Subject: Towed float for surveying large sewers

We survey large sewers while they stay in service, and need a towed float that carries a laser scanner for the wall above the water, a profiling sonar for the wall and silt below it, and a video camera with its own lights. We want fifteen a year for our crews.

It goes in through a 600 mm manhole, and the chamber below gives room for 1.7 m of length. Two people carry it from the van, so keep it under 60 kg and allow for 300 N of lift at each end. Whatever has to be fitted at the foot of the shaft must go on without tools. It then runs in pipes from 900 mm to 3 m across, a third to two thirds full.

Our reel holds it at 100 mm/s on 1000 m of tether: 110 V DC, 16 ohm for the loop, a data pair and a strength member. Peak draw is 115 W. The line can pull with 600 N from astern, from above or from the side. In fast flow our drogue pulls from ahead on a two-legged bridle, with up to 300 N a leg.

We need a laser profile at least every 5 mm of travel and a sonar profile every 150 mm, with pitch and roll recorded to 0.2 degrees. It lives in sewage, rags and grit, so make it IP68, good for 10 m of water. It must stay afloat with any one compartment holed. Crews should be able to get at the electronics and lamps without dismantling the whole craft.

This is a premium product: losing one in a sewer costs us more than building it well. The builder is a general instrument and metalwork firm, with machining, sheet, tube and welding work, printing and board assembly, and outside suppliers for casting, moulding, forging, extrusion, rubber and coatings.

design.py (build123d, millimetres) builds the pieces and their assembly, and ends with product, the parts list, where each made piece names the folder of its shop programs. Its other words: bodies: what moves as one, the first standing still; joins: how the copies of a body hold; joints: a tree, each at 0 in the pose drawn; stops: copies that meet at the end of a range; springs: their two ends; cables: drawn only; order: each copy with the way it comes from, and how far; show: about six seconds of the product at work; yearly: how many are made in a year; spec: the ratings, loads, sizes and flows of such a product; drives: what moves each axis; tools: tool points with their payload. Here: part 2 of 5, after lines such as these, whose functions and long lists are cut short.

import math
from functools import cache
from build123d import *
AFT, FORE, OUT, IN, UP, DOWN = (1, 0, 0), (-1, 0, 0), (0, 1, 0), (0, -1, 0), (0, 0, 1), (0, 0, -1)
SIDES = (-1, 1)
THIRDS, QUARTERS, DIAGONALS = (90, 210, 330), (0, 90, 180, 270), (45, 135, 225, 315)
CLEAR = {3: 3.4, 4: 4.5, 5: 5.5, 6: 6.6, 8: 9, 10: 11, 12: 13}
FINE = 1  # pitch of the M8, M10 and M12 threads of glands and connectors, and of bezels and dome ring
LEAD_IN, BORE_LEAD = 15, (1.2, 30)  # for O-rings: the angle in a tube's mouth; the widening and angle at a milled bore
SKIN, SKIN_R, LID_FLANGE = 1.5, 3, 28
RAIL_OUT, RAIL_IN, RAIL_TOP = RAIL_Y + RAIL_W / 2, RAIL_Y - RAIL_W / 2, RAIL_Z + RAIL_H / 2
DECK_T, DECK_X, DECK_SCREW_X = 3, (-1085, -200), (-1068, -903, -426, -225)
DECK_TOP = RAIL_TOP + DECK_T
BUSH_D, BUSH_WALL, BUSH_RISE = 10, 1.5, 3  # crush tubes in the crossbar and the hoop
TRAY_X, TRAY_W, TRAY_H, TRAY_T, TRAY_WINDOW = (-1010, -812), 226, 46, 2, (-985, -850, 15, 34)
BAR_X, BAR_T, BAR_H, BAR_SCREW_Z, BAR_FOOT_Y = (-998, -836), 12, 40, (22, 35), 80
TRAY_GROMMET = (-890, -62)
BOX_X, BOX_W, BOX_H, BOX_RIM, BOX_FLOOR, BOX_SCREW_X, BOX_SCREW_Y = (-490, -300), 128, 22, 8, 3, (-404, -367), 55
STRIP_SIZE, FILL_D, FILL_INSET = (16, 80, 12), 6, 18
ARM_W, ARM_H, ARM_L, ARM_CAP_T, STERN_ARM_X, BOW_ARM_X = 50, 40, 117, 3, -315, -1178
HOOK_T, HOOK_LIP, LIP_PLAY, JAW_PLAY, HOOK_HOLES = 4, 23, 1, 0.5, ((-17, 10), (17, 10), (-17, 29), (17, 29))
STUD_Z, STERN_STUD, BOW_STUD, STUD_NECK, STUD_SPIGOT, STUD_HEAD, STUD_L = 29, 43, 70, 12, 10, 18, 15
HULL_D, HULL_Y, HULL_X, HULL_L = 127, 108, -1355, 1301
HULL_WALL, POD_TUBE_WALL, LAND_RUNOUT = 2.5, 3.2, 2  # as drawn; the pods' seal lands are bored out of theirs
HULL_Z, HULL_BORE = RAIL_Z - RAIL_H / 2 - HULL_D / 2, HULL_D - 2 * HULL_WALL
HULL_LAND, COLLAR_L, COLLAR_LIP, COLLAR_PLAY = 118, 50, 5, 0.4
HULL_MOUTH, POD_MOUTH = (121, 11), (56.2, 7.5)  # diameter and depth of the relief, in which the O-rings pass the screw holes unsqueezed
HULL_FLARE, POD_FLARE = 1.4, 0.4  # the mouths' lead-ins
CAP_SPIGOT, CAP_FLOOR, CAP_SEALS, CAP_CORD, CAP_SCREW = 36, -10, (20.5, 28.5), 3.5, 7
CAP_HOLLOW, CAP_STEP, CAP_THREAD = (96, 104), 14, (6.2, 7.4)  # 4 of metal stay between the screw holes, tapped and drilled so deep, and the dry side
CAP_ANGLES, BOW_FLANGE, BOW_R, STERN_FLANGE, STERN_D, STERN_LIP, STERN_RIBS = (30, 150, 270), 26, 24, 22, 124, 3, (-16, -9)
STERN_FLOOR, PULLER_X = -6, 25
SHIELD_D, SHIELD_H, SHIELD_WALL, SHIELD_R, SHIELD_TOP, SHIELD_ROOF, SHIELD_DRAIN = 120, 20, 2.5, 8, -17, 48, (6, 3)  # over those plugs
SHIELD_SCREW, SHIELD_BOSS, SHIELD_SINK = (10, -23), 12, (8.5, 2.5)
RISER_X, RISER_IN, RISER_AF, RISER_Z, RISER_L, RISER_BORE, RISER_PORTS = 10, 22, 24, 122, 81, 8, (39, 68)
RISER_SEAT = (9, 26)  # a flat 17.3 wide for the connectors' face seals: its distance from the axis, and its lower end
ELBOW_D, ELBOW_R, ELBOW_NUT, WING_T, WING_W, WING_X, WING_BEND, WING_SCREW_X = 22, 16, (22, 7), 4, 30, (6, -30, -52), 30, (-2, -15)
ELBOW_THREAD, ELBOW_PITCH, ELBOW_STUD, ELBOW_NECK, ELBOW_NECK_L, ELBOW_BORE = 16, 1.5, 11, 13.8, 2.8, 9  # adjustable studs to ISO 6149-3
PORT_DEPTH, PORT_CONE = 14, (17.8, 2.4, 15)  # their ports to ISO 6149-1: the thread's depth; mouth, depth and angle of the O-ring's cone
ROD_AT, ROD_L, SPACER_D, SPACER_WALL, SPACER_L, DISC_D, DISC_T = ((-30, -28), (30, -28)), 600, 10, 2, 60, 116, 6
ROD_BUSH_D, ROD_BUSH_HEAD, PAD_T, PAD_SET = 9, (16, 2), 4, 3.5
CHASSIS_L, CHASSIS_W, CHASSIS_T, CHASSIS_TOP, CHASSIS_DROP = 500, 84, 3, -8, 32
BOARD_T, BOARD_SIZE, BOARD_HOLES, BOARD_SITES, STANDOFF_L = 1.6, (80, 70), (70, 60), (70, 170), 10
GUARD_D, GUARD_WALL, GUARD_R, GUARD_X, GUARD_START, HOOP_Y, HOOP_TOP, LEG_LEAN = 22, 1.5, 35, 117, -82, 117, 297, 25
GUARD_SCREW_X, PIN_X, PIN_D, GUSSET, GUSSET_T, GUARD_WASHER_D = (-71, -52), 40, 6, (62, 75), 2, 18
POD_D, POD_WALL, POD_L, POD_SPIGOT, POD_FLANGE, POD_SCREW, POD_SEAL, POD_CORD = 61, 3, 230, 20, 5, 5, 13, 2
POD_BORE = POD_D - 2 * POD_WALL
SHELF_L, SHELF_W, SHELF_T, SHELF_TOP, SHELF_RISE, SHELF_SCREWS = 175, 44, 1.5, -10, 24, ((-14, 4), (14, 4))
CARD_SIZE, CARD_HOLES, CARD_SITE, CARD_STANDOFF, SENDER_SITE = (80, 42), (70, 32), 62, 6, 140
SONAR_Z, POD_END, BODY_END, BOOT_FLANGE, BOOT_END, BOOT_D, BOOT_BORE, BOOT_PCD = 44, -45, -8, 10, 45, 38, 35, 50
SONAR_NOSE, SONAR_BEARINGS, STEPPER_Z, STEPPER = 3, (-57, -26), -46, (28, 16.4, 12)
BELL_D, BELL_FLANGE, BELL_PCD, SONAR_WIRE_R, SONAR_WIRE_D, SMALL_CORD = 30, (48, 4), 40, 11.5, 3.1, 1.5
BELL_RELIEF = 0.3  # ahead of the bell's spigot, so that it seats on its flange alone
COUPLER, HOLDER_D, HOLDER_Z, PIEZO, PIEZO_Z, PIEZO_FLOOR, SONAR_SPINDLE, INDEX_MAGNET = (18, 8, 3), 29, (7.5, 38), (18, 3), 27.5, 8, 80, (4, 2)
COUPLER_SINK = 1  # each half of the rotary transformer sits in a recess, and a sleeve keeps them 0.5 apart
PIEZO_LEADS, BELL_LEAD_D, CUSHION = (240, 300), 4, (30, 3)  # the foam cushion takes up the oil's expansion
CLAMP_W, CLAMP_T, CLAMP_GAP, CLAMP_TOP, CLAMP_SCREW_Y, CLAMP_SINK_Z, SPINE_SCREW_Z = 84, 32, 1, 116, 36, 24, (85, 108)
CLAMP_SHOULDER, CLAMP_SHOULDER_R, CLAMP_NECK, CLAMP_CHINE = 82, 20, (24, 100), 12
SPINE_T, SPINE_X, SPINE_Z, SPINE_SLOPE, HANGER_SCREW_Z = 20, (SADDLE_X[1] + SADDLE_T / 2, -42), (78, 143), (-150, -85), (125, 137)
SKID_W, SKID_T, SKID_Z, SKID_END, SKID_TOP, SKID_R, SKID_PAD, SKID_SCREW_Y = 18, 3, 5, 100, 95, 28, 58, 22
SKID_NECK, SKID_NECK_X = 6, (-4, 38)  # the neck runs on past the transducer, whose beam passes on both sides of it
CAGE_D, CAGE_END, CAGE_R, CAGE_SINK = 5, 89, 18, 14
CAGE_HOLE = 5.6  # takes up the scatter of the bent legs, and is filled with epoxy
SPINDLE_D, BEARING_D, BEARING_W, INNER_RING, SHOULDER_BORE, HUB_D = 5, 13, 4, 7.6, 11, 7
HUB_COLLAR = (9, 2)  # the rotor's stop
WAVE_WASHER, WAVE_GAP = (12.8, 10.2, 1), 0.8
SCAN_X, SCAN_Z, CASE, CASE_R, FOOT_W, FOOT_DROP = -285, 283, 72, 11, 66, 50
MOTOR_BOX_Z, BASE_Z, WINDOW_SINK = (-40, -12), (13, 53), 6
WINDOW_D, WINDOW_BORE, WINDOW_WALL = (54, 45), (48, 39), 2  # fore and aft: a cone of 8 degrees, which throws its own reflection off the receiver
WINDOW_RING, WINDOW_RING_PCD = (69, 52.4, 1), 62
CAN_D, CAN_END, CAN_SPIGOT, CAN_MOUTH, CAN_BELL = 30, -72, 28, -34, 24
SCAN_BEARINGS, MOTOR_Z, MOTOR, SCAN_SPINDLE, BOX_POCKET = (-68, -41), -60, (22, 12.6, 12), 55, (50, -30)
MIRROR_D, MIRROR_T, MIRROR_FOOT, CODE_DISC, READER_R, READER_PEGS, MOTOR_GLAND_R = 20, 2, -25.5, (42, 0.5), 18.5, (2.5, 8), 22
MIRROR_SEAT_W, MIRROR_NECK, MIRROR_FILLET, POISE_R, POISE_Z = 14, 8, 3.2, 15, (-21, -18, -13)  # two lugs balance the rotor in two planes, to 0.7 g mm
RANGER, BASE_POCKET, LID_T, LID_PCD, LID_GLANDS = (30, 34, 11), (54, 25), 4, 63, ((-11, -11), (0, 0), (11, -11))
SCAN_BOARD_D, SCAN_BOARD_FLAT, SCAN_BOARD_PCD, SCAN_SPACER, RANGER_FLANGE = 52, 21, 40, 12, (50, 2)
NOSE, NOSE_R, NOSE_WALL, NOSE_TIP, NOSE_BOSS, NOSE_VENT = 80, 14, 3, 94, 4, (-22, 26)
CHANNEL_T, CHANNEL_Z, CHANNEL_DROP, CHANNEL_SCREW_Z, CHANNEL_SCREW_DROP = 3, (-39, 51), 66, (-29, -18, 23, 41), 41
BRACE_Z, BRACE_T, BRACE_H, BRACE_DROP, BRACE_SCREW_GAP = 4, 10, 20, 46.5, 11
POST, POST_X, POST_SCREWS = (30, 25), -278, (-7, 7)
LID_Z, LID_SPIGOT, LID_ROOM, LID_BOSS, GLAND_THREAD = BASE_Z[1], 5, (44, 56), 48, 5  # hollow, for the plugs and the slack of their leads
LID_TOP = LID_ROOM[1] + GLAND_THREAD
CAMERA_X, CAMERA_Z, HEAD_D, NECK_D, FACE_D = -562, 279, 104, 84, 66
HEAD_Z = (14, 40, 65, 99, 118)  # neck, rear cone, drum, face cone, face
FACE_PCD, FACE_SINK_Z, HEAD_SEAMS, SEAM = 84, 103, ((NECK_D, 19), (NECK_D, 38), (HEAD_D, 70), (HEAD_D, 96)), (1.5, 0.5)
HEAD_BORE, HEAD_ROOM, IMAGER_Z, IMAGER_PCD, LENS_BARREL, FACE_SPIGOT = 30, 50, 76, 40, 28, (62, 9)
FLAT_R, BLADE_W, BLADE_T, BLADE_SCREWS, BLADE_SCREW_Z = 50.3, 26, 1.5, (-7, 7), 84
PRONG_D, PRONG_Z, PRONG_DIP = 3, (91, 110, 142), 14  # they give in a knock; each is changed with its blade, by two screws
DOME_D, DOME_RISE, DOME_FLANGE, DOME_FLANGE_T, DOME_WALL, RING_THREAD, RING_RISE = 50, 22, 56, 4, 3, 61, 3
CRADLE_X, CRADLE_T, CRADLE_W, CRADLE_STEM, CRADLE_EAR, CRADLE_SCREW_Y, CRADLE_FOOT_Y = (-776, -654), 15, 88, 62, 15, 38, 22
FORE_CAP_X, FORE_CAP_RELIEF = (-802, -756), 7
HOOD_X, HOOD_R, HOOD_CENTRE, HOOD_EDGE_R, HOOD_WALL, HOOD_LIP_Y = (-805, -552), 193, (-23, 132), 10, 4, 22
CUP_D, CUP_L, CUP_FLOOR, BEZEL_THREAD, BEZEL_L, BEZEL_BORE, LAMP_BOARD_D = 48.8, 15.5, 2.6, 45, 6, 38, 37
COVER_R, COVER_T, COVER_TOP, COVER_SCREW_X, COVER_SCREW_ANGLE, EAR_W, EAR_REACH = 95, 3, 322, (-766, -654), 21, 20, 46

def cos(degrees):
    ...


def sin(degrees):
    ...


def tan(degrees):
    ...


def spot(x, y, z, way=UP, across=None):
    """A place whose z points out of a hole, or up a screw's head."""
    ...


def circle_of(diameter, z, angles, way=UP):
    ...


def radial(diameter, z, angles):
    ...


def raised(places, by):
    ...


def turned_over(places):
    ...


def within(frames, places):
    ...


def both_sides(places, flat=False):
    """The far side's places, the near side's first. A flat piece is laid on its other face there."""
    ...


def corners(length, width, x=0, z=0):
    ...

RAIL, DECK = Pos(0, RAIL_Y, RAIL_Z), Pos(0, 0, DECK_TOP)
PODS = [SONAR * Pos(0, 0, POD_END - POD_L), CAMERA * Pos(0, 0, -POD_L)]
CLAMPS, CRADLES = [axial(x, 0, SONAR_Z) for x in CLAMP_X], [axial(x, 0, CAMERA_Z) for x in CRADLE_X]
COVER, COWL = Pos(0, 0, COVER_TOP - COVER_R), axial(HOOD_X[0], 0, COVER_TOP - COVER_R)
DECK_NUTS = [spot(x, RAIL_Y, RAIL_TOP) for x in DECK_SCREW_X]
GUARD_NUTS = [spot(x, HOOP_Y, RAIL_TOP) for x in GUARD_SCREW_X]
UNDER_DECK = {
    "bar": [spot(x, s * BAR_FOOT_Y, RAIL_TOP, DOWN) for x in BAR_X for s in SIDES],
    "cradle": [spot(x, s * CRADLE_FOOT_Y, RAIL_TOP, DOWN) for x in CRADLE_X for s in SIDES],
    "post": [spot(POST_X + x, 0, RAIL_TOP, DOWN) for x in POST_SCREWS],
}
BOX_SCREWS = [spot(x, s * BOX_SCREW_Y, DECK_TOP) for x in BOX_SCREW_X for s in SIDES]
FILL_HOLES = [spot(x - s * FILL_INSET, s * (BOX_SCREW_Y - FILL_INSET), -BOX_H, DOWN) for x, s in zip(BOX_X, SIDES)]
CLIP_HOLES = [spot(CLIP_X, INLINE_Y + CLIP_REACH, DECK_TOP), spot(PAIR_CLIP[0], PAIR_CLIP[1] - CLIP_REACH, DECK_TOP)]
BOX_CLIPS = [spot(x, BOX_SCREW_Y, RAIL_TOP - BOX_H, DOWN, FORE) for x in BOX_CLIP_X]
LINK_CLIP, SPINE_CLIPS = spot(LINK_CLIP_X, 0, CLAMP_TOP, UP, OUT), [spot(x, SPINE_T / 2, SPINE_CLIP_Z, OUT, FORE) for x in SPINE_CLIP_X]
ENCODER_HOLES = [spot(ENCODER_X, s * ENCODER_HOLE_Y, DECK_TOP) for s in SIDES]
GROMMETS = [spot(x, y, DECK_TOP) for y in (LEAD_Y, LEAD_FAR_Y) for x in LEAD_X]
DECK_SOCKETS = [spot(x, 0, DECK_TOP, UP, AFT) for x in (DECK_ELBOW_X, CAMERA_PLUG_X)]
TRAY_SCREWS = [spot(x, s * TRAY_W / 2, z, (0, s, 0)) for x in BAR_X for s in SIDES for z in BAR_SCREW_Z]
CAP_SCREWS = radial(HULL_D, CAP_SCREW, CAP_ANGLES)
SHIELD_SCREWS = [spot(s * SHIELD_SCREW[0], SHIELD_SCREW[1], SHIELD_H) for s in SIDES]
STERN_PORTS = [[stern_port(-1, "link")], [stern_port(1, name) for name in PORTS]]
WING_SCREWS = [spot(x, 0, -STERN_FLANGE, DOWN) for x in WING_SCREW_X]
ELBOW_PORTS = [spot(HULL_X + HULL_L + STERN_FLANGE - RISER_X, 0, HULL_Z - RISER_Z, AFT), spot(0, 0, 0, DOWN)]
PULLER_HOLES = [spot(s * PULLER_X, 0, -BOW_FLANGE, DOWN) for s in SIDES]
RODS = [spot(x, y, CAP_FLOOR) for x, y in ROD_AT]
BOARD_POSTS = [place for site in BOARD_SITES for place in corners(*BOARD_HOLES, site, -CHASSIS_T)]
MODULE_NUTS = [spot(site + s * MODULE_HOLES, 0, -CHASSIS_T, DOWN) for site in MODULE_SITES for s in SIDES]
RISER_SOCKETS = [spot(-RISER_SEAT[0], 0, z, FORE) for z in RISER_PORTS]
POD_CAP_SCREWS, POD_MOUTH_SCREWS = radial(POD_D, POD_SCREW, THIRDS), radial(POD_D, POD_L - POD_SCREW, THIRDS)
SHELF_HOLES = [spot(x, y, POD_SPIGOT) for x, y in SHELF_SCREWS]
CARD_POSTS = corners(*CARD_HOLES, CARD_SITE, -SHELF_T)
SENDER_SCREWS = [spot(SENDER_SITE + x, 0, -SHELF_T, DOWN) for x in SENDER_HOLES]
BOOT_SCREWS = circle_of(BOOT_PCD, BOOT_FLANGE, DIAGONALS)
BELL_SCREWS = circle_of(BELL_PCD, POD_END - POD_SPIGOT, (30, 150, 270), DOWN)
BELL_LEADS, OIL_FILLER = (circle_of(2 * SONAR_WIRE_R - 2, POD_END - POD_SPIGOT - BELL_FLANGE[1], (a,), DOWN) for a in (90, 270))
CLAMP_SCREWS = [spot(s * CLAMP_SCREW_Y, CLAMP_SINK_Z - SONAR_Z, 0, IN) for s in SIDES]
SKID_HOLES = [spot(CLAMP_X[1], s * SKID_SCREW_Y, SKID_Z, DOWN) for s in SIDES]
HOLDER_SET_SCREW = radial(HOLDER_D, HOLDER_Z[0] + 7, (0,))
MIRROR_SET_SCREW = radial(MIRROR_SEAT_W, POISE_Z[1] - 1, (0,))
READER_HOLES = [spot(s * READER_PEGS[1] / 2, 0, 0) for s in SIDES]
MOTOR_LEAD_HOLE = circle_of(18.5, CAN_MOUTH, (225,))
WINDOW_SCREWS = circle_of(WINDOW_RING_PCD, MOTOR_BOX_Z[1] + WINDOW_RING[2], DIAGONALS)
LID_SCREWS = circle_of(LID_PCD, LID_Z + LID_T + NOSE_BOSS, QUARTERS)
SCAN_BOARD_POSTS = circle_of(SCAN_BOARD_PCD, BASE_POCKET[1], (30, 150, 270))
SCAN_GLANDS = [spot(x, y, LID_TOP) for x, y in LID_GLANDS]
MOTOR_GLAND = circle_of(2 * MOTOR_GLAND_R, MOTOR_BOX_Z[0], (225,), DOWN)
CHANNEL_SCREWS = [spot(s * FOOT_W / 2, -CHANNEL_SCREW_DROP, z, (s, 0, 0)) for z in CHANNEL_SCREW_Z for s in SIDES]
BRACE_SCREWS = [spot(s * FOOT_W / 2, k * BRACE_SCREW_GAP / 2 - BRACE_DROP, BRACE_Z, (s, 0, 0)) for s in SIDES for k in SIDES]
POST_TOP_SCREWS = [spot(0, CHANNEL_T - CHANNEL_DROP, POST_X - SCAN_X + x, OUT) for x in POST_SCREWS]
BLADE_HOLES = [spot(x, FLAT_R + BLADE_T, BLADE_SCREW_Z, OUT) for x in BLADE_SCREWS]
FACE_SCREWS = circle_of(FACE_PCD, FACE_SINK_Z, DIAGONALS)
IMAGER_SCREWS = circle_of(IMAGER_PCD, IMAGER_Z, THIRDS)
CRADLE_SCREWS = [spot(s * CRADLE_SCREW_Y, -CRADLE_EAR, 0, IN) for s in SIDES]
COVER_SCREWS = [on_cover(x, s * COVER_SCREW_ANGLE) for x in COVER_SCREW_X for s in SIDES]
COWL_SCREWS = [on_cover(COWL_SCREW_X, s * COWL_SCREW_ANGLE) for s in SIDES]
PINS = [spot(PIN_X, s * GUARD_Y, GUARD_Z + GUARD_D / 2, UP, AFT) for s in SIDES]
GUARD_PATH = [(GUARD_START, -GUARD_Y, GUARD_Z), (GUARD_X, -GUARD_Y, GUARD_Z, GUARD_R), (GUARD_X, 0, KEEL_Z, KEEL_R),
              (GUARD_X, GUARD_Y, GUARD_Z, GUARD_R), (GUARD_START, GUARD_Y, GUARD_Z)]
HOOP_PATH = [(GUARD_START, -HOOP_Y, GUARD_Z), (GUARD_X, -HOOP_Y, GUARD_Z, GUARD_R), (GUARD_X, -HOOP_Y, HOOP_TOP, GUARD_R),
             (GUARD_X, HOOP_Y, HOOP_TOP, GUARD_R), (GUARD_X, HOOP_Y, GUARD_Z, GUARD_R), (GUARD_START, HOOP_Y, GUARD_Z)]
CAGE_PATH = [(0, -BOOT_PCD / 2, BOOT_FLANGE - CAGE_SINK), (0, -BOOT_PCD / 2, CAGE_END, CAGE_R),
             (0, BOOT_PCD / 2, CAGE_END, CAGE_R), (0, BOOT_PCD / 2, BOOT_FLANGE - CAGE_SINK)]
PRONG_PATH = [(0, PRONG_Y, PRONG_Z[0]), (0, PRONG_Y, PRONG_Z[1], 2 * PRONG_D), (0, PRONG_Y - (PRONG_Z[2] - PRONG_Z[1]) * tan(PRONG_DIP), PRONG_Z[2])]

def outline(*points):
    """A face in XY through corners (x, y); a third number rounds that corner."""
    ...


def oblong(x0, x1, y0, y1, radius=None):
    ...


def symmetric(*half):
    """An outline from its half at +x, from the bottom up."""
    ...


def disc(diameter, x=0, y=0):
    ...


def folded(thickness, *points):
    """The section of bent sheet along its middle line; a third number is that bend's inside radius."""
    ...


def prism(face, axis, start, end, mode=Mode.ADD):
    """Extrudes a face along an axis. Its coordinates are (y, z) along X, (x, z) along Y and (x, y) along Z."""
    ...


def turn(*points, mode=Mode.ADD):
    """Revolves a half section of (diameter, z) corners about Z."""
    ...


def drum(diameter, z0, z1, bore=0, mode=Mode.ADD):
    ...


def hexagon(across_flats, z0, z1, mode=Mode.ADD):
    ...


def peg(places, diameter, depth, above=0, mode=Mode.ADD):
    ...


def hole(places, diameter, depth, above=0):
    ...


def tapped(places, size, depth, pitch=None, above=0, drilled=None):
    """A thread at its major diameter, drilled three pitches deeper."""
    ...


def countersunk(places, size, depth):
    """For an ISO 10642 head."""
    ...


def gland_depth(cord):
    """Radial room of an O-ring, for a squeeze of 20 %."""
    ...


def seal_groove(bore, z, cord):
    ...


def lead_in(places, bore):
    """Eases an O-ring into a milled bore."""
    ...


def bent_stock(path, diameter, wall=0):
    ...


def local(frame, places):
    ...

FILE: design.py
def make_deck():
    a, b, notch = STERN_ARM_X - ARM_W / 2 - 3, STERN_ARM_X + STERN_STUD + 3, RAIL_OUT - HOOK_T
    edge = [(DECK_X[0], RAIL_OUT, 3), (a, RAIL_OUT), (a, notch), (b, notch), (b, RAIL_OUT), (DECK_X[1], RAIL_OUT, 3)]
    with BuildPart() as part:
        prism(outline(*edge, *[(p[0], -p[1], *p[2:]) for p in reversed(edge)]), "Z", -DECK_T, 0)
        countersunk(local(DECK, both_sides(raised(DECK_NUTS, DECK_T)) + BOX_SCREWS), 4, DECK_T)
        hole(local(DECK, [place for row in UNDER_DECK.values() for place in row]), CLEAR[5], DECK_T)
        hole(local(DECK, CLIP_HOLES + ENCODER_HOLES), CLEAR[4], DECK_T)
        hole(local(DECK, GROMMETS), 8, DECK_T)
        hole(local(DECK, DECK_SOCKETS), 10.2, DECK_T)
    return part.part


def make_tray_cover():
    y, z = (TRAY_W - TRAY_T) / 2, TRAY_H - TRAY_T / 2
    with BuildPart() as part:
        prism(folded(TRAY_T, (-y, 0.5), (-y, z, TRAY_T), (y, z, TRAY_T), (y, 0.5)), "X", *TRAY_X)
        prism(oblong(*TRAY_WINDOW, 4), "Y", -TRAY_W, TRAY_W, Mode.SUBTRACT)
        hole(TRAY_SCREWS, CLEAR[3], TRAY_T)
        hole([spot(*TRAY_GROMMET, TRAY_H)], 8, TRAY_T)
    return part.part


def make_tray_bar():
    half = TRAY_W / 2 - TRAY_T
    with BuildPart() as part:
        prism(oblong(-BAR_T / 2, BAR_T / 2, 0, BAR_H), "Y", -half, half)
        tapped([spot(0, s * half, z, (0, s, 0)) for s in SIDES for z in BAR_SCREW_Z], 3, 8)
        tapped([spot(0, s * BAR_FOOT_Y, 0, DOWN) for s in SIDES], 5, 11)
    return part.part


def box_pocket():
    return oblong(BOX_X[0] + BOX_RIM, BOX_X[1] - BOX_RIM, BOX_RIM - BOX_SCREW_Y, BOX_SCREW_Y - BOX_RIM, 10)


def make_junction_box():
    """Closed over the wired strip on a bead of sealant; gel then goes in at one hole until it stands in the other."""
    with BuildPart() as part:
        prism(oblong(*BOX_X, -BOX_W / 2, BOX_W / 2, 8), "Z", -BOX_H, 0)
        prism(box_pocket(), "Z", BOX_FLOOR - BOX_H, 0, Mode.SUBTRACT)
        tapped(local(DECK, BOX_SCREWS), 4, 14)
        tapped(within(Pos(0, 0, -RAIL_TOP), BOX_CLIPS), 4, 9.2)
        hole(FILL_HOLES, FILL_D, BOX_FLOOR)
    return part.part


def make_guard():
    with BuildPart() as part:
        bent_stock(GUARD_PATH, GUARD_D, GUARD_WALL)
        hole(PINS, PIN_D + 0.3, GUARD_D + 1, above=1)
    return part.part


def make_hoop():
    with BuildPart() as part:
        bent_stock(HOOP_PATH, GUARD_D, GUARD_WALL)
        hole(both_sides(raised(GUARD_NUTS, GUARD_D)), BUSH_D + 0.1, GUARD_D + 1, above=1)
    return part.part


def make_gusset():
    r = GUARD_D / 2
    with BuildPart() as part:
        prism(outline((r, r, GUARD_R - r), (GUSSET[0], r), (GUSSET[0], r + 2), (r + 2, GUSSET[1]), (r, GUSSET[1])), "Z", -GUSSET_T / 2, GUSSET_T / 2)
    return part.part


# ---------------------------------------------------------------- hulls

def seal_bore(bore, spigot, mouth, flare):
    """Corners inside a tube's end: the flare, the relief that holds the screw holes, the lead-in, and the seal land."""
    wide, deep = mouth
    return [(wide + flare, 0), (wide, flare / 2 / tan(LEAD_IN)), (wide, deep), (bore, deep + (wide - bore) / 2 / tan(LEAD_IN)), (bore, spigot + LAND_RUNOUT)]


def sealed_tube(outside, wall, length, corners):
    drum(outside, 0, length, outside - 2 * wall)
    for end, way in ((0, 1), (length, -1)):
        turn((0, end), *[(d, end + way * z) for d, z in corners], (0, end + way * corners[-1][1]), mode=Mode.SUBTRACT)


HULL_SEAL_BORE, POD_SEAL_BORE = seal_bore(HULL_LAND, CAP_SPIGOT, HULL_MOUTH, HULL_FLARE), seal_bore(POD_BORE, POD_SPIGOT, POD_MOUTH, POD_FLARE)


def make_hull_tube():
    with BuildPart() as part:
        drum(HULL_D, COLLAR_L, HULL_L - COLLAR_L, HULL_BORE)
    return part.part


def make_seal_collar():
    """Its lip centres it in the tube, backs the weld, and leads the tray's pads out over the land."""
    lip, tip = HULL_BORE - COLLAR_PLAY, COLLAR_L + COLLAR_LIP
    with BuildPart() as part:
        turn(*HULL_SEAL_BORE[:-1], (HULL_LAND, COLLAR_L), (lip - 1.6, tip), (lip, tip), (lip, COLLAR_L), (HULL_D, COLLAR_L), (HULL_D, 0))
        hole(CAP_SCREWS, CLEAR[4], (HULL_D - HULL_MOUTH[0]) / 2 + 1, above=1)
    return part.part


def hull_cap(flange, floor, angles):
    """A flange, given by its corners, on the stepped spigot with its two seals and three screws; z = 0 is the hull's end."""
    d, step, deep, (narrow, wide) = HULL_LAND - 0.2, HULL_MOUTH[0] - 0.2, HULL_MOUTH[1], CAP_HOLLOW
    turn(*flange, (HULL_D, 0), (step, 0), (step, deep - 0.5), (d, deep + 1), (d, CAP_SPIGOT - 3), (d - 2, CAP_SPIGOT),
         (wide, CAP_SPIGOT), (wide, CAP_STEP), (narrow, CAP_STEP), (narrow, floor), (0, floor))
    for z in CAP_SEALS:
        seal_groove(HULL_LAND, z, CAP_CORD)
    tapped(radial(step, CAP_SCREW, angles), 4, CAP_THREAD[0], above=1, drilled=CAP_THREAD[1])


def make_bow_cap():
    """A plain rounded nose that carries the tray; it is drawn by two screws in its puller holes."""
    with BuildPart() as part:
        hull_cap([(0, -BOW_FLANGE), (HULL_D, -BOW_FLANGE, BOW_R)], CAP_FLOOR, CAP_ANGLES)
        tapped(RODS, 5, 9.2, drilled=11)
        tapped(PULLER_HOLES, 6, 8.5, drilled=10.5)
    return part.part


def elbow_port(place, drilled=None):
    """The cone leads the O-ring in and squeezes it; from its foot a chamfer runs into the thread."""
    mouth, depth, angle = PORT_CONE
    foot = mouth - 2 * depth * tan(angle)
    tapped([place], ELBOW_THREAD, PORT_DEPTH, ELBOW_PITCH, drilled=drilled)
    add(place * lathe_shape((0, 0), (mouth, 0), (foot, -depth), (0, -depth - foot / 2)), mode=Mode.SUBTRACT)


def stern_cap(side, ports):
    """Its x points inboard; every lead of the hull leaves here, by the riser or under the plug shield."""
    floor = STERN_FLANGE + STERN_FLOOR
    with BuildPart() as part:
        hull_cap([(0, -STERN_FLANGE), (STERN_D - 4, -STERN_FLANGE), (STERN_D, 2 - STERN_FLANGE), (STERN_D, -STERN_LIP), (HULL_D, -STERN_LIP)], STERN_FLOOR,
            [side * a for a in CAP_ANGLES])
        for z in STERN_RIBS:
            drum(HULL_D, z - 2, z + 2, STERN_D - 8, Mode.SUBTRACT)
        elbow_port(spot(RISER_IN, 0, -STERN_FLANGE, DOWN), floor)
        tapped(ports, 10, 12, FINE, drilled=floor)
        tapped(WING_SCREWS, 5, 9.5)
        tapped([spot(s * SHIELD_SCREW[0], side * SHIELD_SCREW[1], -STERN_FLANGE, DOWN) for s in SIDES], 4, 8.6, drilled=9.8)
    return part.part


def make_near_stern_cap():
    return stern_cap(-1, STERN_PORTS[0])


def make_far_stern_cap():
    return stern_cap(1, STERN_PORTS[1])


def make_plug_shield():
    """Sheds rags off the plugs that lie under water; their leads rise out of it along the cap's face. It fits either cap"""
    wall, r, half = SHIELD_WALL, SHIELD_D / 2, SHIELD_ROOF / 2
    with BuildPart() as room:
        turn((0, 0), (SHIELD_D - 2 * wall, 0), (SHIELD_D - 2 * wall, SHIELD_H - wall, SHIELD_R - wall), (0, SHIELD_H - wall))
        prism(oblong(-half, half, SHIELD_TOP - wall, r), "Z", 0, SHIELD_H, Mode.SUBTRACT)
        hole(SHIELD_SCREWS, SHIELD_BOSS, SHIELD_H)
    with BuildPart() as part:
        turn((0, 0), (SHIELD_D, 0), (SHIELD_D, SHIELD_H, SHIELD_R), (0, SHIELD_H))
        prism(oblong(-SHIELD_D, SHIELD_D, SHIELD_TOP, SHIELD_D), "Z", 0, SHIELD_H, Mode.SUBTRACT)
        add(room.part, mode=Mode.SUBTRACT)
        prism(oblong(-SHIELD_DRAIN[0] / 2, SHIELD_DRAIN[0] / 2, -SHIELD_D, 2 * wall - r), "Z", 0, SHIELD_DRAIN[1], Mode.SUBTRACT)
        hole(SHIELD_SCREWS, CLEAR[4], SHIELD_H)
        hole(SHIELD_SCREWS, *SHIELD_SINK)
    return part.part


def make_cap_wing():
    """Screwed to the stern cap, which is drawn out by it."""
    (root, knee, tip), w, z = WING_X, WING_W / 2, -STERN_FLANGE - WING_T / 2
    with BuildPart() as part:
        prism(folded(WING_T, (root, z), (knee, z, WING_T), (tip, z + (tip - knee) * tan(WING_BEND))), "Y", -w, w)
        hole(raised(WING_SCREWS, WING_T), CLEAR[5], WING_T)
        ends = [e for e in part.edges() if abs(e.length - WING_T) < 1e-3 and (e.center().X > root - 1 or e.center().X < tip + 1)]
        fillet(ends, w - 1)
    return part.part


def make_riser():
    seat, start = RISER_SEAT
    with BuildPart() as part:
        hexagon(RISER_AF, 0, RISER_L)
        prism(oblong(-RISER_AF, -seat, -RISER_AF, RISER_AF), "Z", start, RISER_L, Mode.SUBTRACT)
        hole([spot(0, 0, RISER_L)], RISER_BORE, RISER_L)
        tapped([spot(0, 0, RISER_L)], 12, 6, FINE, drilled=7.5)
        elbow_port(ELBOW_PORTS[1])
        tapped(RISER_SOCKETS, 10, 7, FINE, drilled=seat)
    return part.part


def make_chassis():
    z = -CHASSIS_T / 2
    with BuildPart() as part:
        prism(folded(CHASSIS_T, (-z, -CHASSIS_DROP), (-z, z, CHASSIS_T), (CHASSIS_L + z, z, CHASSIS_T), (CHASSIS_L + z, -CHASSIS_DROP)), "Y", -CHASSIS_W / 2,
            CHASSIS_W / 2)
        hole([spot(CHASSIS_L, x, y - CHASSIS_TOP, AFT) for x, y in ROD_AT], CLEAR[5], CHASSIS_L)
        hole(turned_over(BOARD_POSTS) + MODULE_NUTS, 4.2, CHASSIS_T)
    return part.part


def tray_disc(diameter, thickness):
    with BuildPart() as part:
        prism(disc(diameter) - oblong(-38, 38, -2, 36, 14), "Z", 0, thickness)
        hole([spot(x, y, thickness) for x, y in ROD_AT], ROD_BUSH_D + 0.2, thickness)
    return part.part


def make_tray_disc():
    return tray_disc(DISC_D, DISC_T)


def make_shock_pad():
    return tray_disc(HULL_BORE - 1, PAD_T)


def rod_tube(length):
    with BuildPart() as part:
        drum(SPACER_D, 0, length, SPACER_D - 2 * SPACER_WALL)
    return part.part


def make_rod_spacer():
    return rod_tube(SPACER_L)


def make_rod_sleeve():
    """Stands between the chassis's flanges, so that the nuts' pull passes the plate by."""
    return rod_tube(CHASSIS_L - 2 * CHASSIS_T)


def make_rod_bush():
    """Passes through disc and pad, and bears on the chassis's flange."""
    (head, thick), tip = ROD_BUSH_HEAD, DISC_T + PAD_SET
    with BuildPart() as part:
        turn((CLEAR[5], -thick), (head, -thick), (head, 0), (ROD_BUSH_D, 0), (ROD_BUSH_D, tip - 0.3), (ROD_BUSH_D - 0.6, tip), (CLEAR[5], tip))
    return part.part


def plain_board(size, holes):
    with BuildPart() as part:
        prism(oblong(-size[0] / 2, size[0] / 2, -size[1] / 2, size[1] / 2), "Z", 0, BOARD_T)
        hole(corners(*holes, z=BOARD_T), 3.2, BOARD_T)
    return part.part


def make_inlet_board():
    return plain_board(BOARD_SIZE, BOARD_HOLES)


def make_lamp_driver_board():
    return plain_board(BOARD_SIZE, BOARD_HOLES)


def make_control_board():
    return plain_board(BOARD_SIZE, BOARD_HOLES)


# ---------------------------------------------------------------- pods

def make_pod_tube():
    with BuildPart() as part:
        sealed_tube(POD_D, POD_TUBE_WALL, POD_L, POD_SEAL_BORE)
        hole(POD_CAP_SCREWS + POD_MOUTH_SCREWS, CLEAR[3], POD_WALL + 1, above=1)
    return part.part


def pod_spigot(mouth, way=-1):
    """Corners of a stepped spigot that enters a pod tube's mouth along way, from its tip to the flange."""
    d, step, deep = POD_BORE - 0.2, POD_MOUTH[0] - 0.2, POD_MOUTH[1]
    return [(across, mouth + way * z) for across, z in ((d - 1.5, POD_SPIGOT), (d, POD_SPIGOT - 2), (d, deep + 1), (step, deep), (step, 0), (POD_D, 0))]


def pod_seal_and_screws(mouth, way=-1):
    seal_groove(POD_BORE, mouth + way * POD_SEAL, POD_CORD)
    tapped(radial(POD_BORE, mouth + way * POD_SCREW, THIRDS), 3, 5.8, above=1)


def make_pod_cap():
    with BuildPart() as part:
        turn((0, POD_SPIGOT), *pod_spigot(0, 1), (POD_D, 1 - POD_FLANGE), (POD_D - 2, -POD_FLANGE), (0, -POD_FLANGE))
        pod_seal_and_screws(0, 1)
        tapped([spot(0, 0, -POD_FLANGE, DOWN)], 10, 12, FINE, drilled=POD_FLANGE + POD_SPIGOT)
        tapped(SHELF_HOLES, 3, 8)
    return part.part


def make_shelf():
    z = -SHELF_T / 2
    with BuildPart() as part:
        prism(folded(SHELF_T, (-z, SHELF_RISE), (-z, z, SHELF_T), (SHELF_L, z)), "Y", -SHELF_W / 2, SHELF_W / 2)
        hole([spot(SHELF_T, x, y - SHELF_TOP, AFT) for x, y in SHELF_SCREWS], CLEAR[3], SHELF_T)
        hole([spot(SHELF_T, 0, -SHELF_TOP + 2, AFT)], 15, SHELF_T)
        hole(turned_over(CARD_POSTS), 4.2, SHELF_T)
        hole(SENDER_SCREWS, CLEAR[3], SHELF_T)
    return part.part

# ---------------------------------------------------------------- sonar

def make_sonar_body():
    """The oil-filled motor room: bearing, stator and bell seats are bored from the pod's end."""
    nose, start, (fore, aft) = BOOT_BORE - 0.1, POD_END - POD_SPIGOT, SONAR_BEARINGS
    shoulder = fore + BEARING_W + BELL_RELIEF
    with BuildPart() as part:
        turn((BELL_D + 1, start), *pod_spigot(POD_END), (POD_D, BODY_END), (nose, BODY_END), (nose, SONAR_NOSE - 1.5), (nose - 1, SONAR_NOSE),
            (SHOULDER_BORE, SONAR_NOSE),
             (SHOULDER_BORE, aft + BEARING_W), (BEARING_D, aft + BEARING_W), (BEARING_D, aft + 0.3), (BEARING_D + 0.6, aft), (STEPPER[0] - 1, aft),
             (STEPPER[0] - 1, STEPPER_Z + STEPPER[2]), (STEPPER[0], STEPPER_Z + STEPPER[2]), (STEPPER[0], shoulder), (BELL_D, shoulder),
             (BELL_D, start + 1.5))
        pod_seal_and_screws(POD_END)
        seal_groove(BOOT_BORE, BODY_END + 5, SMALL_CORD)
        tapped(raised(BOOT_SCREWS, BODY_END - BOOT_FLANGE), 3, 7.5)
        tapped(BELL_SCREWS, 3, 7.5)
        hole(circle_of(2 * SONAR_WIRE_R, SONAR_NOSE, (90, 270)), SONAR_WIRE_D, SONAR_NOSE - aft)
        hole([spot(0, 0, SONAR_NOSE)], COUPLER[0], COUPLER_SINK)
    return part.part


def make_sonar_bell():
    """Closes the motor room and carries the second bearing; the leads are potted in one hole, and the oil is filled through the other."""
    start, seat, d = POD_END - POD_SPIGOT, SONAR_BEARINGS[0] - WAVE_GAP, BELL_D - 0.05
    face, back = SONAR_BEARINGS[0] + BEARING_W, start - BELL_FLANGE[1]
    with BuildPart() as part:
        turn((0, back), (BELL_FLANGE[0], back), (BELL_FLANGE[0], start), (d, start), (d, face - 1.5), (d - 1, face), (BEARING_D + 0.6, face),
             (BEARING_D, face - 0.3), (BEARING_D, seat), (SHOULDER_BORE, seat), (SHOULDER_BORE, seat - 2), (0, seat - 2))
        seal_groove(BELL_D, start + 5, SMALL_CORD)
        hole(raised(BELL_SCREWS, BELL_FLANGE[1]), CLEAR[3], BELL_FLANGE[1])
        hole(BELL_LEADS, BELL_LEAD_D, face - back)
        tapped(OIL_FILLER, 4, 8, drilled=face - back)
    return part.part


def rotor_hub(bearings, collar):
    """Bonded on the spindle; its ends are the shoulders of both inner rings, and the rotor is pushed home against its collar."""
    a, b, bore, (wide, thick) = bearings[0] + BEARING_W, bearings[1], SPINDLE_D + 0.03, HUB_COLLAR
    with BuildPart() as part:
        turn((bore, a), (HUB_D - 0.4, a), (HUB_D, a + 0.2), (HUB_D, collar), (wide, collar), (wide, collar + thick), (HUB_D, collar + thick),
            (HUB_D, b - 0.2), (HUB_D - 0.4, b), (bore, b))
    return part.part


def make_sonar_hub():
    return rotor_hub(SONAR_BEARINGS, STEPPER_Z + STEPPER[2])


def stop_sleeve(bearings, end):
    """Stands on the aft bearing's inner ring; the holder is pushed home against it before its set screw is tightened."""
    start, bore = bearings[1] + BEARING_W, SPINDLE_D + 0.1
    with BuildPart() as part:
        turn((bore, start), (HUB_D - 0.4, start), (HUB_D, start + 0.2), (HUB_D, end - 0.2), (HUB_D - 0.4, end), (bore, end))
    return part.part


def make_sonar_sleeve():
    return stop_sleeve(SONAR_BEARINGS, HOLDER_Z[0] + COUPLER_SINK)


def make_sonar_boot():
    """A thin wall between castor oil and water, which carry sound equally fast, so that the beam leaves nearly unbent."""
    with BuildPart() as part:
        turn((BOOT_BORE + 1, BODY_END), (POD_D, BODY_END), (POD_D, BOOT_FLANGE - 1), (POD_D - 2, BOOT_FLANGE), (BOOT_D, BOOT_FLANGE), (BOOT_D, BOOT_END - 1),
             (BOOT_D - 2, BOOT_END), (0, BOOT_END), (0, BOOT_END - 3), (BOOT_BORE, BOOT_END - 3), (BOOT_BORE, BODY_END + 1.5))
        hole(BOOT_SCREWS, CLEAR[3], BOOT_FLANGE - BODY_END)
        hole(BOOT_SCREWS, 6, 4)
        hole(circle_of(BOOT_PCD, BOOT_FLANGE, (90, 270)), CAGE_HOLE, CAGE_SINK)
    return part.part


def make_transducer_holder():
    with BuildPart() as part:
        turn((0, HOLDER_Z[0]), (HOLDER_D, HOLDER_Z[0]), (HOLDER_D, HOLDER_Z[1] - 0.5), (HOLDER_D - 1, HOLDER_Z[1]), (0, HOLDER_Z[1]))
        hole([spot(0, 0, HOLDER_Z[0], DOWN)], SPINDLE_D, SONAR_BEARINGS[0] + SONAR_SPINDLE + 1 - HOLDER_Z[0])
        hole([spot(0, 0, HOLDER_Z[0], DOWN)], COUPLER[0], COUPLER_SINK)
        hole(circle_of(2 * SONAR_WIRE_R, HOLDER_Z[0], (270,), DOWN), *INDEX_MAGNET)
        hole(circle_of(2 * SONAR_WIRE_R, HOLDER_Z[0], PIEZO_LEADS, DOWN), 2, PIEZO_Z - 4 - HOLDER_Z[0])
        hole(HOLDER_SET_SCREW, 3, HOLDER_D / 2, above=1)
        hole(radial(HOLDER_D, PIEZO_Z, (270,)), PIEZO[0], HOLDER_D / 2 - PIEZO_FLOOR, above=1)
    return part.part


def make_upper_clamp():
    w, top = CLAMP_W / 2, CLAMP_TOP - SONAR_Z
    with BuildPart() as part:
        prism(symmetric((w, CLAMP_GAP / 2), (w, CLAMP_SHOULDER - SONAR_Z, CLAMP_SHOULDER_R), (CLAMP_NECK[0], CLAMP_NECK[1] - SONAR_Z, 8),
            (CLAMP_NECK[0], top)) - disc(POD_D), "Z", -CLAMP_T / 2, CLAMP_T / 2)
        tapped(raised(CLAMP_SCREWS, CLAMP_SINK_Z - SONAR_Z - CLAMP_GAP / 2), 5, 11.5)
        hole([spot(0, z - SONAR_Z, CLAMP_T / 2) for z in SPINE_SCREW_Z], CLEAR[5], CLAMP_T)
    return part.part


def make_lower_clamp():
    w, foot = CLAMP_W / 2, SKID_Z + SKID_T - SONAR_Z
    with BuildPart() as part:
        prism(symmetric((w - CLAMP_CHINE, foot), (w, foot + CLAMP_CHINE), (w, -CLAMP_GAP / 2)) - disc(POD_D), "Z", -CLAMP_T / 2, CLAMP_T / 2)
        hole(CLAMP_SCREWS, CLEAR[5], SONAR_Z - CLAMP_SINK_Z)
        hole(CLAMP_SCREWS, 9.5, 0, above=CLAMP_SINK_Z)
        tapped(local(CLAMPS[1], raised(SKID_HOLES, -SKID_T)), 4, 8.2, drilled=10)
    return part.part


def make_spine():
    (a, b), (low, high) = SPINE_X, SPINE_Z
    with BuildPart() as part:
        prism(outline((a, low), (b, low), (b, CLAMP_TOP), (SPINE_SLOPE[1], CLAMP_TOP, 20), (SPINE_SLOPE[0], high), (a, high)), "Y", -SPINE_T / 2, SPINE_T / 2)
        prism(oblong(a + 28, b - 28, low + 9, CLAMP_TOP - 9, 8), "Y", -SPINE_T, SPINE_T, Mode.SUBTRACT)
        tapped([spot(a, 0, z, FORE) for z in SPINE_SCREW_Z + HANGER_SCREW_Z] + [spot(b, 0, z, AFT) for z in SPINE_SCREW_Z], 5, 15)
        tapped(SPINE_CLIPS + [LINK_CLIP], 4, 9.2, drilled=10.4)
    return part.part


def make_skid():
    """Fends debris off the boot, and stays clear of the ground."""
    t, face, low = SKID_T / 2, SPINE_X[1] + CLAMP_T, SKID_Z + SKID_T / 2
    (a, b), pad, neck, w = SKID_NECK_X, SKID_PAD / 2, SKID_NECK / 2, SKID_W / 2
    heel = b + 2 * (w - neck)
    half = [(SPINE_X[1], pad, 3), (face, pad, 3), (face, a + neck - face), (a, neck), (b, neck), (heel, w)]
    with BuildPart() as part:
        prism(folded(SKID_T, (heel, low), (SKID_END - t, low, SKID_R), (SKID_END - t, SKID_TOP - t, SKID_R), (face + t, SKID_TOP - t, SKID_T),
            (face + t, CLAMP_TOP)), "Y", -w, w)
        prism(outline(*half, *[(p[0], -p[1], *p[2:]) for p in reversed(half)]), "Z", SKID_Z, SKID_Z + SKID_T)
        countersunk(SKID_HOLES, 4, SKID_T)
        hole([spot(face + SKID_T, 0, SPINE_SCREW_Z[1], AFT)], CLEAR[5], SKID_T)
    return part.part


def make_cage():
    with BuildPart() as part:
        bent_stock(CAGE_PATH, CAGE_D)
    return part.part


def make_sonar_board():
    return plain_board(CARD_SIZE, CARD_HOLES)


# ---------------------------------------------------------------- laser scanner

def scanner_block(z0, z1):
    """A rounded square with a foot that stands in the channel."""
    c, f = CASE / 2, FOOT_W / 2
    prism(symmetric((f, -FOOT_DROP, 1), (f, 2 - c, 10), (c, 10 - c, 10), (c, c, CASE_R)), "Z", z0, z1)
    tapped([place for place in CHANNEL_SCREWS if z0 < place.position.Z < z1], 4, 9)


def make_motor_box():
    with BuildPart() as part:
        scanner_block(*MOTOR_BOX_Z)
        face = [spot(0, 0, MOTOR_BOX_Z[1])]
        hole(face, WINDOW_D[0], WINDOW_SINK)
        lead_in(face, WINDOW_D[0])
        hole(face, BOX_POCKET[0], MOTOR_BOX_Z[1] - BOX_POCKET[1])
        hole(face, CAN_SPIGOT, MOTOR_BOX_Z[1] - MOTOR_BOX_Z[0])
        tapped(raised(WINDOW_SCREWS, -WINDOW_RING[2]), 3, 6)
        tapped(MOTOR_GLAND, 6, 7, drilled=BOX_POCKET[1] - MOTOR_BOX_Z[0])
        hole(within(Pos(0, READER_R, BOX_POCKET[1]), READER_HOLES), READER_PEGS[0], 3)
    return part.part


def make_motor_can():
    (fore, aft), d, shoulder = SCAN_BEARINGS, CAN_SPIGOT - 0.05, MOTOR_BOX_Z[0]
    seat = fore - WAVE_GAP
    with BuildPart() as part:
        turn((0, CAN_END), (CAN_D - 12, CAN_END), (CAN_D, CAN_END + 8), (CAN_D, shoulder), (d, shoulder), (d, CAN_MOUTH - 0.3), (d - 0.6, CAN_MOUTH),
            (CAN_BELL + 0.6, CAN_MOUTH),
             (CAN_BELL, CAN_MOUTH - 0.3), (CAN_BELL, aft), (MOTOR[0], aft), (MOTOR[0], MOTOR_Z), (MOTOR[0] - 2, MOTOR_Z), (MOTOR[0] - 2, fore + BEARING_W),
             (BEARING_D + 0.6, fore + BEARING_W), (BEARING_D, fore + BEARING_W - 0.3), (BEARING_D, seat), (SHOULDER_BORE, seat),
             (SHOULDER_BORE, seat - 1), (0, seat - 1))
    return part.part


def make_motor_bell():
    seat, d = SCAN_BEARINGS[1], CAN_BELL - 0.04
    with BuildPart() as part:
        turn((BEARING_D + 0.6, seat), (d - 0.6, seat), (d, seat + 0.8), (d, CAN_MOUTH), (SHOULDER_BORE, CAN_MOUTH), (SHOULDER_BORE, seat + BEARING_W),
            (BEARING_D, seat + BEARING_W), (BEARING_D, seat + 0.3))
        hole(MOTOR_LEAD_HOLE, 2.5, CAN_MOUTH - seat)
    return part.part


def make_scanner_hub():
    return rotor_hub(SCAN_BEARINGS, MOTOR_Z + MOTOR[2])


def make_mirror_sleeve():
    return stop_sleeve(SCAN_BEARINGS, MIRROR_FOOT - CODE_DISC[1])


MIRROR_FACE = Plane((0, 0, 0), x_dir=AFT, z_dir=(0, 1, 1))


def make_mirror_holder():
    """The mirror is bonded on the milled slope, its lower edge clear of the fillet."""
    (low, under, high), neck, r, seat, tip = POISE_Z, MIRROR_NECK / 2, MIRROR_FILLET, MIRROR_T / cos(45), MIRROR_SEAT_W / 2
    with BuildPart() as part:
        prism(outline((-POISE_R, MIRROR_FOOT), (neck, MIRROR_FOOT), (neck, under, r), (POISE_R, under), (POISE_R, high), (-high - seat, high, r), (-tip, tip - seat),
            (-tip - MIRROR_T, tip - MIRROR_T - seat), (-neck, neck - 2 * MIRROR_T - seat, r), (-neck, low, r), (-POISE_R, low)), "X", -tip, tip)
        hole([spot(0, 0, MIRROR_FOOT, DOWN)], SPINDLE_D, SCAN_BEARINGS[0] + SCAN_SPINDLE + 1 - MIRROR_FOOT)
        hole(MIRROR_SET_SCREW, 3, MIRROR_SEAT_W / 2)
    return part.part


WINDOW_Z = (MOTOR_BOX_Z[1] - WINDOW_SINK, BASE_Z[0] + WINDOW_SINK)
WINDOW_SEALS = (WINDOW_Z[0] + 3.2, WINDOW_Z[1] - 3.2)


def make_scan_window():
    (a, b), (fore, aft), (wide, narrow), start, end = WINDOW_Z, [d - 0.15 for d in WINDOW_D], WINDOW_BORE, MOTOR_BOX_Z[1], BASE_Z[0]
    with BuildPart() as part:
        turn((wide, a), (fore - 0.8, a), (fore, a + 1), (fore, start), (wide + 2 * WINDOW_WALL, start), (aft, end), (aft, b - 1), (aft - 0.8, b),
            (narrow, b), (narrow, end), (aft - 2 * WINDOW_WALL, end), (wide, start))
        for d, z in zip(WINDOW_D, WINDOW_SEALS):
            seal_groove(d, z, SMALL_CORD)
    return part.part


def make_window_ring():
    """Keeps the window in the motor box, by its shoulder."""
    outside, bore, thick = WINDOW_RING
    with BuildPart() as part:
        drum(outside, MOTOR_BOX_Z[1], MOTOR_BOX_Z[1] + thick, bore)
        hole(WINDOW_SCREWS, CLEAR[3], thick)
    return part.part


def make_scanner_base():
    with BuildPart() as part:
        scanner_block(*BASE_Z)
        for face, bore, depth in ((spot(0, 0, BASE_Z[0], DOWN), WINDOW_D[1], WINDOW_SINK), (spot(0, 0, BASE_Z[1]), BASE_POCKET[0], BASE_Z[1] - BASE_POCKET[1])):
            hole([face], bore, depth)
            lead_in([face], bore)
        hole([spot(0, 0, BASE_Z[1])], RANGER[0], BASE_Z[1] - BASE_Z[0])
        hole(SCAN_BOARD_POSTS, 3, BASE_POCKET[1] - WINDOW_Z[1])
        tapped(circle_of(LID_PCD, BASE_Z[1], QUARTERS), 3, 9)
    return part.part


def make_scanner_lid():
    d, tip, rim, (room, roof) = BASE_POCKET[0] - 0.1, LID_Z - LID_SPIGOT, LID_Z + LID_T, LID_ROOM
    with BuildPart() as part:
        turn((0, roof), (room, roof), (room, tip), (d - 0.8, tip), (d, tip + 0.8), (d, LID_Z), (CASE, LID_Z), (CASE, rim - 0.3), (CASE - 0.6, rim),
            (LID_BOSS, rim), (LID_BOSS, LID_TOP - 0.5), (LID_BOSS - 1, LID_TOP), (0, LID_TOP))
        seal_groove(BASE_POCKET[0], LID_Z - LID_SPIGOT / 2, SMALL_CORD)
        hole(raised(LID_SCREWS, -NOSE_BOSS), CLEAR[3], LID_T)
        hole(SCAN_GLANDS, 8, GLAND_THREAD)
    return part.part


def nose_body(inset):
    """A rounded square that runs out into a dome."""
    half, depth, radius = NOSE / 2 - inset, NOSE_TIP - BASE_Z[1] - inset, NOSE_R - inset
    sections = []
    for angle in (0, 10, 20, 30, 40, 50, 60, 70, 78, 84):
        h, fullness = half * cos(angle), radius / half + (0.96 - radius / half) * min(1, angle / 60) ** 1.5
        sections.append((Pos(0, 0, BASE_Z[1] + depth * sin(angle)) * oblong(-h, h, -h, h, h * fullness)).outer_wire())
    return Solid.make_loft(sections) + Solid.extrude(Face(sections[0]), (0, 0, BASE_Z[0] - BASE_Z[1] - inset))


def make_scanner_nose():
    seat = LID_Z + LID_T
    with BuildPart() as bosses:
        for place in LID_SCREWS:
            peg([place], 13, NOSE_BOSS, above=NOSE_TIP - seat)
    with BuildPart() as part:
        add(nose_body(0))
        add(nose_body(NOSE_WALL) - bosses.part, mode=Mode.SUBTRACT)
        hole(LID_SCREWS, CLEAR[3], NOSE_BOSS)
        hole(LID_SCREWS, 9, 0, above=NOSE_TIP - seat)
        hole([spot(*NOSE_VENT, NOSE_TIP)], 5, NOSE_TIP - LID_TOP)
        prism(oblong(-FOOT_W / 2 - CHANNEL_T - 0.5, FOOT_W / 2 + CHANNEL_T + 0.5, -NOSE, 10 - CASE / 2), "Z", 0, BASE_Z[1] + 0.5, Mode.SUBTRACT)
        prism(oblong(-18, 18, -NOSE, -16, 6), "Z", seat + NOSE_BOSS + 4, NOSE_TIP, Mode.SUBTRACT)
    return part.part


def make_scanner_channel():
    x, y, top = (FOOT_W + CHANNEL_T) / 2, CHANNEL_T / 2 - CHANNEL_DROP, -CASE / 2
    with BuildPart() as part:
        prism(folded(CHANNEL_T, (-x, top), (-x, y, CHANNEL_T), (x, y, CHANNEL_T), (x, top)), "Z", *CHANNEL_Z)
        hole(raised(CHANNEL_SCREWS + BRACE_SCREWS, CHANNEL_T), CLEAR[4], CHANNEL_T)
        hole(POST_TOP_SCREWS, CLEAR[5], CHANNEL_T)
    return part.part


def make_scanner_brace():
    """Ties the channel's walls under the window, in the laser's blind quarter."""
    with BuildPart() as part:
        prism(oblong(-BRACE_DROP - BRACE_H / 2, BRACE_H / 2 - BRACE_DROP, BRACE_Z - BRACE_T / 2, BRACE_Z + BRACE_T / 2), "X", -FOOT_W / 2, FOOT_W / 2)
        tapped(BRACE_SCREWS, 4, 9)
    return part.part


def make_scanner_post():
    height = SCAN_Z - CHANNEL_DROP - DECK_TOP
    with BuildPart() as part:
        prism(oblong(-POST[0] / 2, POST[0] / 2, -POST[1] / 2, POST[1] / 2), "Z", 0, height)
        tapped([spot(x, 0, z, way) for x in POST_SCREWS for z, way in ((0, DOWN), (height, UP))], 5, 11)
    return part.part


def make_scanner_board():
    """The rangefinder's lead comes up past the flat."""
    with BuildPart() as part:
        prism(disc(SCAN_BOARD_D) & oblong(-SCAN_BOARD_D, SCAN_BOARD_D, -SCAN_BOARD_D, SCAN_BOARD_FLAT), "Z", 0, BOARD_T)
        hole(raised(SCAN_BOARD_POSTS, BOARD_T - BASE_POCKET[1]), 3.2, BOARD_T)
    return part.part


# ---------------------------------------------------------------- camera

DOME_SEAT = HEAD_Z[4] - BEZEL_L - DOME_FLANGE_T
DOME_GLAND, FACE_SEAL_Z = DOME_FLANGE + 2 * gland_depth(POD_CORD), HEAD_Z[3] - 5


def make_camera_head():
    (neck, cone, waist, brow, _), (seat, deep) = HEAD_Z, FACE_SPIGOT
    with BuildPart() as part:
        turn((HEAD_BORE, -POD_SPIGOT), *pod_spigot(0), (POD_D, neck), (NECK_D - 2, neck), (NECK_D, neck + 1), (NECK_D, cone), (HEAD_D, waist),
            (HEAD_D, brow - 0.5), (HEAD_D - 1, brow),
             (seat + 1, brow), (seat, brow - 1.5), (seat, brow - deep - 0.5), (HEAD_ROOM, brow - deep - 0.5), (HEAD_ROOM, IMAGER_Z), (HEAD_BORE, IMAGER_Z))
        pod_seal_and_screws(0)
        for d, z in HEAD_SEAMS:
            drum(d + 1, z - SEAM[0] / 2, z + SEAM[0] / 2, d - 2 * SEAM[1], Mode.SUBTRACT)
        for angle in QUARTERS:
            with Locations(Rot(0, 0, angle) * Pos(0, FLAT_R, cone)):
                Box(HEAD_D, HEAD_D, brow - cone, align=(Align.CENTER, Align.MIN, Align.MIN), mode=Mode.SUBTRACT)
            tapped(within(Rot(0, 0, angle), raised(BLADE_HOLES, -BLADE_T)), 3, 8)
        tapped(IMAGER_SCREWS, 3, 7.5)
        tapped(raised(FACE_SCREWS, brow - FACE_SINK_Z), 3, 7.5)
    return part.part


def make_camera_face():
    """The cone in front of the head; it holds the dome."""
    (brow, face), d = HEAD_Z[3:], FACE_SPIGOT[0] - 0.1
    tip, ring_foot, minor = brow - FACE_SPIGOT[1], face - BEZEL_L, RING_THREAD - FINE
    with BuildPart() as part:
        turn((HEAD_ROOM, tip), (d - 1, tip), (d, tip + 1), (d, brow), (HEAD_D - 1, brow), (HEAD_D - 1, brow + 1.5), (FACE_D, face),
             (RING_THREAD, face), (RING_THREAD, ring_foot + 1.5), (minor, ring_foot + 1.5), (minor, ring_foot), (DOME_GLAND, ring_foot),
             (DOME_GLAND, ring_foot - 2.8),
             (DOME_FLANGE + 0.2, ring_foot - 2.8), (DOME_FLANGE + 0.2, DOME_SEAT), (HEAD_ROOM, DOME_SEAT))
        seal_groove(FACE_SPIGOT[0], FACE_SEAL_Z, POD_CORD)
        hole(FACE_SCREWS, CLEAR[3], FACE_SINK_Z - brow)
        hole(FACE_SCREWS, 6.5, 0, above=face - FACE_SINK_Z)
    return part.part


def make_dome_ring():
    face = HEAD_Z[4]
    foot, nose = face - BEZEL_L, RING_THREAD - 1.4
    with BuildPart() as part:
        turn((DOME_D + 1, foot), (nose, foot), (nose, foot + 1.6), (RING_THREAD, foot + 2.3), (RING_THREAD, face + RING_RISE - 0.7),
            (RING_THREAD - 1.4, face + RING_RISE),
             (DOME_D + 4, face + RING_RISE), (DOME_D + 1, face))
        hole(circle_of(RING_THREAD - 4.4, face + RING_RISE, (45, 225)), 1.5, 2.5)
    return part.part


def make_prong_blade():
    """Lies on a flat of the head and follows its rear cone."""
    y, (_, cone, waist, brow, _) = FLAT_R + BLADE_T / 2, HEAD_Z
    slope = (HEAD_D - NECK_D) / 2 / (waist - cone)
    knee = waist - (HEAD_D / 2 - FLAT_R) / slope - 1.5
    with BuildPart() as part:
        prism(folded(BLADE_T, (y, brow - 0.5), (y, knee, SKIN_R), (y - (knee - cone - 2) * slope, cone + 2)), "X", -BLADE_W / 2, BLADE_W / 2)
        hole(BLADE_HOLES, CLEAR[3], BLADE_T)
    return part.part


def make_prong():
    with BuildPart() as part:
        bent_stock(PRONG_PATH, PRONG_D)
    return part.part


def make_cradle():
    w, stem, foot = CRADLE_W / 2, CRADLE_STEM / 2, DECK_TOP - CAMERA_Z
    with BuildPart() as part:
        prism(symmetric((stem, foot), (stem, -CRADLE_EAR, 3.2), (w, -CRADLE_EAR), (w, -CLAMP_GAP / 2)) - disc(POD_D), "Z", -CRADLE_T / 2, CRADLE_T / 2)
        prism(oblong(-14, 14, foot + 12, -POD_D / 2 - 10, 8), "Z", -CRADLE_T, CRADLE_T, Mode.SUBTRACT)
        hole(CRADLE_SCREWS, CLEAR[4], CRADLE_EAR)
        tapped([spot(s * CRADLE_FOOT_Y, foot, 0, IN) for s in SIDES], 5, 11)
    return part.part


def cradle_cap(cradle, z0, z1, cover_screws):
    """Clamps the barrel, and carries the cover on its round back."""
    prism(oblong(-CRADLE_W / 2, CRADLE_W / 2, CLAMP_GAP / 2, COVER_R) - disc(POD_D), "Z", z0, z1)
    prism(disc(2 * (COVER_R - COVER_T), 0, COVER_TOP - COVER_R - CAMERA_Z), "Z", z0 - 1, z1 + 1, Mode.INTERSECT)
    tapped(raised(CRADLE_SCREWS, -CRADLE_EAR - CLAMP_GAP / 2), 4, 11)
    tapped(local(cradle, within(COVER, raised(cover_screws, -COVER_T))), 4, 9.5, above=1)


def make_cradle_cap():
    with BuildPart() as part:
        cradle_cap(CRADLES[1], -CRADLE_T / 2, CRADLE_T / 2, COVER_SCREWS[2:])
    return part.part


def make_fore_cradle_cap():
    """Reaches forward under the cowl's tongue, whose screws go through the cover into it; the barrel's top screw stands in its relief"""
    with BuildPart() as part:
        cradle_cap(CRADLES[0], *[x - CRADLE_X[0] for x in FORE_CAP_X], COVER_SCREWS[:2])
        tapped(local(CRADLES[0], within(COVER, raised(COWL_SCREWS, -COVER_T))), 5, 11.4, above=1, drilled=12.8)
        hole(local(CRADLES[0], within(PODS[1], POD_CAP_SCREWS[:1])), FORE_CAP_RELIEF, 1, above=COVER_TOP - CAMERA_Z)
    return part.part


# ---------------------------------------------------------------- lamp hood

def hood_section(inset, inboard):
    (y, z), r = HOOD_CENTRE, HOOD_R - inset
    return disc(2 * r, y, z - DECK_TOP) & oblong(inboard, RAIL_OUT - inset, -inset, HOOD_R)
